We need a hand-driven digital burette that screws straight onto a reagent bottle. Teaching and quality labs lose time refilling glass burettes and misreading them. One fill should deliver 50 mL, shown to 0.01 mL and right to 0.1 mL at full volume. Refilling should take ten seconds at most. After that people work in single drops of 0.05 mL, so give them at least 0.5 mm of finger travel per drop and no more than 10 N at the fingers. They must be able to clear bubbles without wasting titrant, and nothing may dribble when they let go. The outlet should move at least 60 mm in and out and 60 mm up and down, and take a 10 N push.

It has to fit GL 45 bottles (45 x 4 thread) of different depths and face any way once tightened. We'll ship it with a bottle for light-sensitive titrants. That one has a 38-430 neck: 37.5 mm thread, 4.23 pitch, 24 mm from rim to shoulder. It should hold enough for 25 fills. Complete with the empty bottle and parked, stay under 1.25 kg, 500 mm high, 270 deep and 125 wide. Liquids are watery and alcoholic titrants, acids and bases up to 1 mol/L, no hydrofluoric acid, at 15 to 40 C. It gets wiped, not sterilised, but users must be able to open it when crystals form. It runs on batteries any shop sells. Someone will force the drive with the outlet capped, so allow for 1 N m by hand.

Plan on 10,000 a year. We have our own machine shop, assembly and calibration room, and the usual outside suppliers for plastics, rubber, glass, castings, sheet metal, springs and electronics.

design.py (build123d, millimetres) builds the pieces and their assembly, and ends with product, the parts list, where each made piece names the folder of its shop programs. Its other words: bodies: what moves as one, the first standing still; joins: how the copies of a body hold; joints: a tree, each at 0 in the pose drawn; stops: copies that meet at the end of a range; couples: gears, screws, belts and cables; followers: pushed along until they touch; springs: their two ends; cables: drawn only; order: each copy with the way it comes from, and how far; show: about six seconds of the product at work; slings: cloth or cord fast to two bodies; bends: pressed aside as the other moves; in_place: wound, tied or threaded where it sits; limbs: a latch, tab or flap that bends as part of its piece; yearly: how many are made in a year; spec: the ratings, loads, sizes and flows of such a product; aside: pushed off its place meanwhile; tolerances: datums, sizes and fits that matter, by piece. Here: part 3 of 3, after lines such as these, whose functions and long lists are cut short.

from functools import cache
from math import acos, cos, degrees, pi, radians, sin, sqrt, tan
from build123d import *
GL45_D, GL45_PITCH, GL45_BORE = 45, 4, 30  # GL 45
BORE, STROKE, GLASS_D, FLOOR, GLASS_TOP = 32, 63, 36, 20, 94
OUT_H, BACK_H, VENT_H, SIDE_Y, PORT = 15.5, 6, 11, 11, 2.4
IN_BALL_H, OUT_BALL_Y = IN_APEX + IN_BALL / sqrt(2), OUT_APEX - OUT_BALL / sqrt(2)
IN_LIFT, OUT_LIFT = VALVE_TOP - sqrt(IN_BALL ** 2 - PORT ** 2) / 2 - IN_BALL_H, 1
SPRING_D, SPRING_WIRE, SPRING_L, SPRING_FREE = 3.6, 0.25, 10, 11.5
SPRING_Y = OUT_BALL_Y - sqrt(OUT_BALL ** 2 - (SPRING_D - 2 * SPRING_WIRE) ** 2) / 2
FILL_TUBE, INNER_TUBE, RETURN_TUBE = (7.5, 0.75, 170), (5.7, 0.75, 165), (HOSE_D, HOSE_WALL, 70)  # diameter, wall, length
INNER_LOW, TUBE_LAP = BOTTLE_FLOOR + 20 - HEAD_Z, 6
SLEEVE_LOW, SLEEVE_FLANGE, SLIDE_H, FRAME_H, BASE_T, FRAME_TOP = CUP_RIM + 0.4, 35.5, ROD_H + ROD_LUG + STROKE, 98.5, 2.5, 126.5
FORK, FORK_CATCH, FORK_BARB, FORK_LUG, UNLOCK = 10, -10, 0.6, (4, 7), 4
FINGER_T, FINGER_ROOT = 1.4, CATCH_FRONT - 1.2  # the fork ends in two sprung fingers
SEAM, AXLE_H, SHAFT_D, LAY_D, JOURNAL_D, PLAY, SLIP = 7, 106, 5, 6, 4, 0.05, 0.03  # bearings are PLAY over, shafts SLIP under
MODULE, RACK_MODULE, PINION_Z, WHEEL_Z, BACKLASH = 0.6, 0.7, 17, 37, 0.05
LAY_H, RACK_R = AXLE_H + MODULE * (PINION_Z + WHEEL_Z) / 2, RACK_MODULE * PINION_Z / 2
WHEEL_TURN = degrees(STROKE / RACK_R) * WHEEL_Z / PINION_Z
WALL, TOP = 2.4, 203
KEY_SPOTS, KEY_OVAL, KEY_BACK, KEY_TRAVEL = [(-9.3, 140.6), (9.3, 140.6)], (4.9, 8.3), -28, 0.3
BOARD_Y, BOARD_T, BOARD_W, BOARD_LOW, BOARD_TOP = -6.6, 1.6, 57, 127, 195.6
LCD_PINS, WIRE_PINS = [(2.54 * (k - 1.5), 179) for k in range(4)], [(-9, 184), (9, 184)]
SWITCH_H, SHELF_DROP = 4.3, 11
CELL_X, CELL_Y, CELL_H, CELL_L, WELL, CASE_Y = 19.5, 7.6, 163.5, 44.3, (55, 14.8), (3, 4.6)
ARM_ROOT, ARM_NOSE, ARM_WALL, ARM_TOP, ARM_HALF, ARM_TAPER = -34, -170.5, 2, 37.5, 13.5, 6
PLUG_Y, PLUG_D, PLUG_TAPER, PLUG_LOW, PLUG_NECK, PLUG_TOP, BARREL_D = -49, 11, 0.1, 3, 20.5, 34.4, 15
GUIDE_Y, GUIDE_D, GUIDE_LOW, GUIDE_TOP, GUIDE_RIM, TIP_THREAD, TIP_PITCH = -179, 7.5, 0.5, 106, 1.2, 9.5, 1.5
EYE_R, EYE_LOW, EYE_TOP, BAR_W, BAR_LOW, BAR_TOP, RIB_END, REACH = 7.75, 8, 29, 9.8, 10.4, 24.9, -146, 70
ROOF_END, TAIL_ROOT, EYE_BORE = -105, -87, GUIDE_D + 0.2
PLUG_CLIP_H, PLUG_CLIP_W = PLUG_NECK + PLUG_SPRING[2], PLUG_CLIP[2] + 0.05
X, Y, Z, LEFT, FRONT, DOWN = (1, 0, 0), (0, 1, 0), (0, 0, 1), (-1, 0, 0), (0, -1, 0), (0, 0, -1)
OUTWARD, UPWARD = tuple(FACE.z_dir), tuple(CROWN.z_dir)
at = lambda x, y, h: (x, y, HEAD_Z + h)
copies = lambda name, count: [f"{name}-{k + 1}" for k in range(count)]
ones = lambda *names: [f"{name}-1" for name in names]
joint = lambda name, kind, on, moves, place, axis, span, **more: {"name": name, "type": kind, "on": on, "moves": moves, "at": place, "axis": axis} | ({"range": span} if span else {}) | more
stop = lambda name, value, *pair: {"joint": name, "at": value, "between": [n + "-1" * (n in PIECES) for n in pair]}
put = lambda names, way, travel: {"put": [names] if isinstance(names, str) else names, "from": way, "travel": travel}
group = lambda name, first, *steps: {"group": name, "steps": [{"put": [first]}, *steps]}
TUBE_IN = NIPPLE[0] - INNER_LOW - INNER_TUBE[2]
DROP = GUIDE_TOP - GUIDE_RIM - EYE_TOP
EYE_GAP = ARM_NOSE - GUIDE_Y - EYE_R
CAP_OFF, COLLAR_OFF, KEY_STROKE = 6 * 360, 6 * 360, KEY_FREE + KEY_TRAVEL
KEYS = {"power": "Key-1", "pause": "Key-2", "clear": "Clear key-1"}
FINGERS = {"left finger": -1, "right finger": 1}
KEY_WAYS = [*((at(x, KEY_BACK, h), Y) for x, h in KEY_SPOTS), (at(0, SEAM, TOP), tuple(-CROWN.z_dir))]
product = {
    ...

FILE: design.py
    "bodies": {
        "bottle": ones("Bottle", "Bottle adapter"),
        "collar": ones("Collar", "Swivel ring"),
        "head": ones("Valve block", "Swivel seal", "Filling valve", "Valve seal", "Discharge seal", "Return seal", "Cylinder seal", "Valve spring", "Filling tube", "Tube gland",
                     "Return tube", "Cylinder", "Sleeve", "Retaining ring", "Vent cap", "Gear frame",
                     "Front shell", "Rear shell", "Front window", "Rear window", "Front panel", "Display lens", "Key seal", "Key bezel", "Service tool", "Board", "Display",
                     "Battery case", "Selector body", "Discharge seat", "Plug spring", "Arm holder", "Arm")
        + copies("Frame screw", 4) + copies("Case screw", 4) + copies("Switch", 3) + copies("Contact", 4) + copies("Cell", 2) + copies("Battery cover", 2) + copies("Friction pad", 2),
        "inner tube": ones("Inner tube"), "inlet ball": ones("Inlet ball"), "discharge ball": ones("Discharge ball"),
        "lock": ones("Locking slide"),
        "wheels": ones("Cross shaft", "Pinion", "Shaft clip") + copies("Wheel hub", 2) + copies("Handwheel", 2),
        "layshaft": ones("Layshaft", "Gear wheel", "Rack pinion") + ["Shaft clip-2"],
        "piston": ones("Piston rod", "Piston", "Lip ring", "Lock ring", "Magnetic scale"),
        "selector": ones("Selector plug", "Plug clip", "Lever"),
        "slide": ones("Slide", "Friction ring", "Strap"), "guide": ones("Guide", "Titrating tube", "Tip"), "cap": ones("Tip cap"),
        **{f"{name} key": [key] for name, key in KEYS.items()}, **{f"{name} button": [button] for name, button in zip(KEYS, copies("Switch button", 3))}},
    "joins": [
        *([*ones(a, b), "press"] for a, b in (
            ("Filling tube", "Filling valve"), ("Tube gland", "Filling tube"), ("Return tube", "Valve block"),
            ("Titrating tube", "Selector body"), ("Titrating tube", "Guide"), ("Tip", "Titrating tube"),
            ("Lip ring", "Piston"), ("Cylinder seal", "Cylinder"), ("Discharge seat", "Selector body"),
            ("Lever", "Selector plug"), ("Service tool", "Rear shell"))),  # the tool also clicks in, on a barb
        *([*ones(a, b), "snap"] for a, b in (
            ("Swivel ring", "Valve block"), ("Shaft clip", "Cross shaft"), ("Plug clip", "Selector plug"), ("Rear shell", "Front shell"), ("Arm", "Arm holder"), ("Strap", "Slide"), ("Strap", "Tip cap"),
            ("Front window", "Front shell"), ("Rear window", "Rear shell"))),
        *([*ones(a, b), "glue"] for a, b in (("Magnetic scale", "Piston rod"), ("Front panel", "Front shell"), ("Display lens", "Front panel"), ("Key bezel", "Front shell"))),
        ["Switch-3", "Battery case-1", "glue"], *([name, "Arm-1", "glue"] for name in copies("Friction pad", 2)),
        *([f"Wheel hub-{k}", name, "press"] for k in (1, 2) for name in ("Cross shaft-1", f"Handwheel-{k}")),
        ["Lock ring-1", "Piston-1", "rests"], ["Shaft clip-2", "Layshaft-1", "snap"],
        *([name, "Battery case-1", "press"] for name in copies("Battery cover", 2)),
        *([name, "Board-1", "solder"] for name in ["Display-1", *copies("Switch", 2), *copies("Contact", 4)])],
    "joints": [
        joint("collar", "screw", "bottle", "collar", at(0, 0, 0), Z, [0, COLLAR_OFF], pitch=GL45_PITCH, comes_out=True),
        joint("swivel", "hinge", "collar", "head", at(0, 0, 0), Z, None, holds_by=ones("Swivel seal", "Swivel ring")),
        joint("lock", "slide", "head", "lock", at(0, 0, SLIDE_H + 1), Y, [0, UNLOCK], holds_by=ones("Locking slide", "Sleeve")),
        joint("tube", "slide", "head", "inner tube", at(0, 0, INNER_LOW + INNER_TUBE[2]), Z, [-20, TUBE_IN], holds_by=ones("Inner tube", "Tube gland")),  # in a deeper bottle it draws out by 105 more
        joint("inlet", "slide", "head", "inlet ball", at(0, 0, IN_BALL_H), Z, [0, IN_LIFT], holds_by="load"),
        joint("discharge", "slide", "head", "discharge ball", at(0, OUT_BALL_Y, OUT_H), FRONT, [0, OUT_LIFT], holds_by="load"),
        joint("wheels", "hinge", "head", "wheels", at(0, SEAM, AXLE_H), X, [0, WHEEL_TURN]),
        joint("layshaft", "hinge", "head", "layshaft", at(0, SEAM, LAY_H), X, None),
        joint("piston", "slide", "head", "piston", at(0, 0, FLOOR), Z, [0, STROKE], holds_by=ones("Piston", "Cylinder")),
        joint("lever", "hinge", "head", "selector", at(0, PLUG_Y, OUT_H), Z, [0, 90], holds_by=ones("Selector plug", "Selector body")),
        joint("reach", "slide", "head", "slide", at(0, ARM_NOSE, BAR_LOW + 7), FRONT, [-EYE_GAP, REACH], holds_by=ones("Friction pad", "Slide")),
        joint("height", "slide", "slide", "guide", at(0, GUIDE_Y, BAR_LOW + 7), DOWN, [0, DROP], holds_by=ones("Friction ring", "Guide")),
        joint("cap", "screw", "guide", "cap", at(0, GUIDE_Y, 0), DOWN, [0, CAP_OFF], pitch=TIP_PITCH, comes_out=True),
        *(joint(name, "slide", "head", f"{name} key", *way, [0, KEY_STROKE]) for name, way in zip(KEYS, KEY_WAYS)),
        *(joint(f"{name} switch", "slide", "head", f"{name} button", *way, [0, KEY_TRAVEL]) for name, way in zip(KEYS, KEY_WAYS))],
    "followers": [{"joint": f"{name} switch", "between": [button, key], "toward": -1} for (name, key), button in zip(KEYS.items(), copies("Switch button", 3))]
    + [{"joint": name, "between": [name, "Sleeve-1"], "toward": -1} for name in FINGERS],
    "stops": [
        stop("collar", 0, "Swivel ring", "Bottle adapter"), stop("cap", 0, "Tip cap", "Tip"),
        stop("tube", TUBE_IN, "Inner tube", "Filling valve"), stop("tube", -20, "Inner tube", "Bottle"),
        stop("inlet", 0, "Inlet ball", "Filling valve"), stop("inlet", IN_LIFT, "Inlet ball", "Valve block"), stop("discharge", 0, "Discharge ball", "Discharge seat"),
        stop("lock", 0, "Locking slide", "Sleeve"), stop("lock", UNLOCK, "Locking slide", "Sleeve"),
        stop("wheels", 0, "Piston", "Valve block"), stop("wheels", WHEEL_TURN, "Piston rod", "Locking slide"),
        stop("lever", 0, "Lever", "Arm"), stop("lever", 90, "Lever", "Arm"),
        stop("reach", -EYE_GAP, "Slide", "Arm"), stop("reach", REACH, "left tail", "Arm"), stop("height", 0, "Guide", "Slide"), stop("height", DROP, "Guide", "Slide"),
        stop("power", 0, "Key-1", "Front shell"), stop("pause", 0, "Key-2", "Front shell"), stop("clear", 0, "Clear key", "Key bezel"),
        *(stop(name, KEY_STROKE, KEYS[name], f"Switch button-{k}") for k, name in enumerate(KEYS, 1)),
        *(stop(f"{name} switch", KEY_TRAVEL, f"Switch button-{k}", f"Switch-{k}") for k, name in enumerate(KEYS, 1))],
    "couples": [
        {"follows": "layshaft", "drive": "wheels", "ratio": -PINION_Z / WHEEL_Z, "between": ones("Gear wheel", "Pinion")},
        {"follows": "piston", "drive": "layshaft", "ratio": -radians(RACK_R), "between": ones("Piston rod", "Rack pinion")}],
    "springs": [{"copy": "Valve spring-1", "from": ["head", at(0, SPRING_Y - SPRING_L, OUT_H)], "to": ["discharge ball", at(0, SPRING_Y, OUT_H)]},
                {"copy": "Plug spring-1", "from": ["head", at(0, PLUG_Y, PLUG_NECK)], "to": ["selector", at(0, PLUG_Y, PLUG_CLIP_H)]}],
    "limbs": [{"name": name, "of": "Slide-1", "box": [(min(3 * s, 6 * s), TAIL_ROOT, 0), (max(3 * s, 6 * s), 0, 30)], "at": (s * 4.1, TAIL_ROOT, BAR_LOW), "axis": (0, 0, s), "range": [0, 4.8]}
              for name, s in (("left tail", -1), ("right tail", 1))]
    + [{"name": name, "of": "Locking slide-1", "box": [(min(8 * s, 11 * s), -20, -1), (max(8 * s, 11 * s), FINGER_ROOT, 5)], "at": (s * (FORK - FINGER_T / 2), FINGER_ROOT, 0), "axis": (0, 0, -s), "range": [0, 4.8]}
       for name, s in FINGERS.items()],
    "slings": [["Titrating tube-1", "head", "guide"], ["Strap-1", "slide", "cap"]],
    "bends": [ones("Key seal", "Clear key")],
    "cables": [{"d": 0.8, "finish": finish, "through": [["head", at(s * 3, 8, TOP - SHELF_DROP + 1), (s, 0, 0)], ["head", at(x, 10, h + 3.5), DOWN], ["head", at(x, CASE_Y[1] + 1, h), FRONT],
                                                         ["head", at(x, BOARD_Y, h), FRONT]]} for s, (x, h), finish in zip((-1, 1), WIRE_PINS, ("black rubber", "red rubber"))],
    "order": [
        group("piston", "Piston rod-1", put("Magnetic scale-1", FRONT, 10), put("Lock ring-1", DOWN, 15), put("Piston-1", DOWN, 20), put("Lip ring-1", Z, 125)),
        group("board", "Board-1", put(copies("Contact", 4), Y, 10), put(["Switch-1", "Switch button-1"], FRONT, 10), put(["Switch-2", "Switch button-2"], FRONT, 10), put("Display-1", FRONT, 20)),
        group("case", "Battery case-1", put(["Switch-3", "Switch button-3"], UPWARD, 10)),
        group("panel", "Display lens-1", put("Front panel-1", OUTWARD, 10)),
        group("front", "Front shell-1", put("Front window-1", FRONT, 20), put("@panel", OUTWARD, 10), put(copies("Key", 2), Y, 60), put("@board", Y, 60)),
        group("head", "Sleeve-1", put("Retaining ring-1", Z, 80), put("Locking slide-1", Z, 10), put("@piston", DOWN, 120) | {"aside": {"Locking slide-1": (0, UNLOCK, 0)}},
              put("Gear frame-1", Z, 45), put(copies("Frame screw", 2), Z, 50), put("Pinion-1", Z, 35), put("Cross shaft-1", LEFT, 80), put("Rack pinion-1", Y, 25), put("Gear wheel-1", Z, 30),
              put("Layshaft-1", LEFT, 55), put(copies("Shaft clip", 2), Y, 20), put("Wheel hub-1", X, 12), put("Wheel hub-2", LEFT, 12), put("@front", FRONT, 100), put(copies("Frame screw", 4)[2:], Y, 40),
              put("@case", Y, 60), put(copies("Case screw", 4), Y, 40), put("Key seal-1", UPWARD, 10), put("Clear key-1", UPWARD, 15), put("Key bezel-1", UPWARD, 15)),
        group("rear", "Rear shell-1", put("Rear window-1", Y, 20), put("Service tool-1", FRONT, 40)),
        group("selector", "Selector body-1", put("Selector plug-1", DOWN, 35), put("Plug spring-1", Z, 20), put("Plug clip-1", LEFT, 15), put("Valve spring-1", Y, 20), put("Discharge ball-1", Y, 10),
              put("Discharge seat-1", Y, 10), put(ones("Discharge seal", "Return seal"), Y, 10)),
        group("arm", "Arm-1", *({"put": [f"Friction pad-{k}"], "path": [(s * 3, 0, 0), (0, -25, 0)]} for k, s in ((1, 1), (2, -1))),
              put("Slide-1", FRONT, 105), put("Friction ring-1", Z, 20), put("Guide-1", DOWN, 110), {"put": ["Titrating tube-1"], "in_place": "threaded"},
              put("Tip-1", DOWN, 10), put("Strap-1", DOWN, 15), put("Tip cap-1", DOWN, 25)),
        group("bottle", "Bottle-1", put("Bottle adapter-1", Z, 30)),
        {"put": ["Valve block-1"]}, put("Swivel seal-1", DOWN, 15), put("Collar-1", DOWN, 15), put("Swivel ring-1", DOWN, 35), put("Valve seal-1", DOWN, 45), put("Inlet ball-1", DOWN, 45),
        put("Filling valve-1", DOWN, 45), put("Cylinder seal-1", Z, 20), put("Cylinder-1", Z, 20), put("@selector", FRONT, 20), put("Arm holder-1", Z, 40),
        put("@arm", FRONT, 40),  # the tube's end is drawn out of the arm's root and pushed onto the barb as the arm goes on
        put("Lever-1", Z, 20), put("@head", Z, 100),
        put(copies("Cell", 2), Y, 30), put(copies("Battery cover", 2), Y, 25), put("@rear", Y, 45), put("Vent cap-1", Y, 15), put("Handwheel-1", X, 20), put("Handwheel-2", LEFT, 20),
        put("Return tube-1", DOWN, 40), put("Filling tube-1", DOWN, 70), put("Tube gland-1", DOWN, 15), put("Inner tube-1", DOWN, 140), put("@bottle", DOWN, 210)],
    "show": [{"move": {"wheels": WHEEL_TURN, "inlet": IN_LIFT}, "seconds": 2}, {"move": {"reach": 35, "height": 25, "inlet": 0}, "seconds": 1},
             {"move": {"cap": CAP_OFF, "clear": KEY_STROKE}, "seconds": 0.8}, {"move": {"wheels": 360, "discharge": OUT_LIFT, "clear": 0}, "seconds": 2},
             {"move": {"lever": 90, "discharge": 0}, "seconds": 0.6}, {"move": {"wheels": 0, "discharge": OUT_LIFT}, "seconds": 0.6}]}
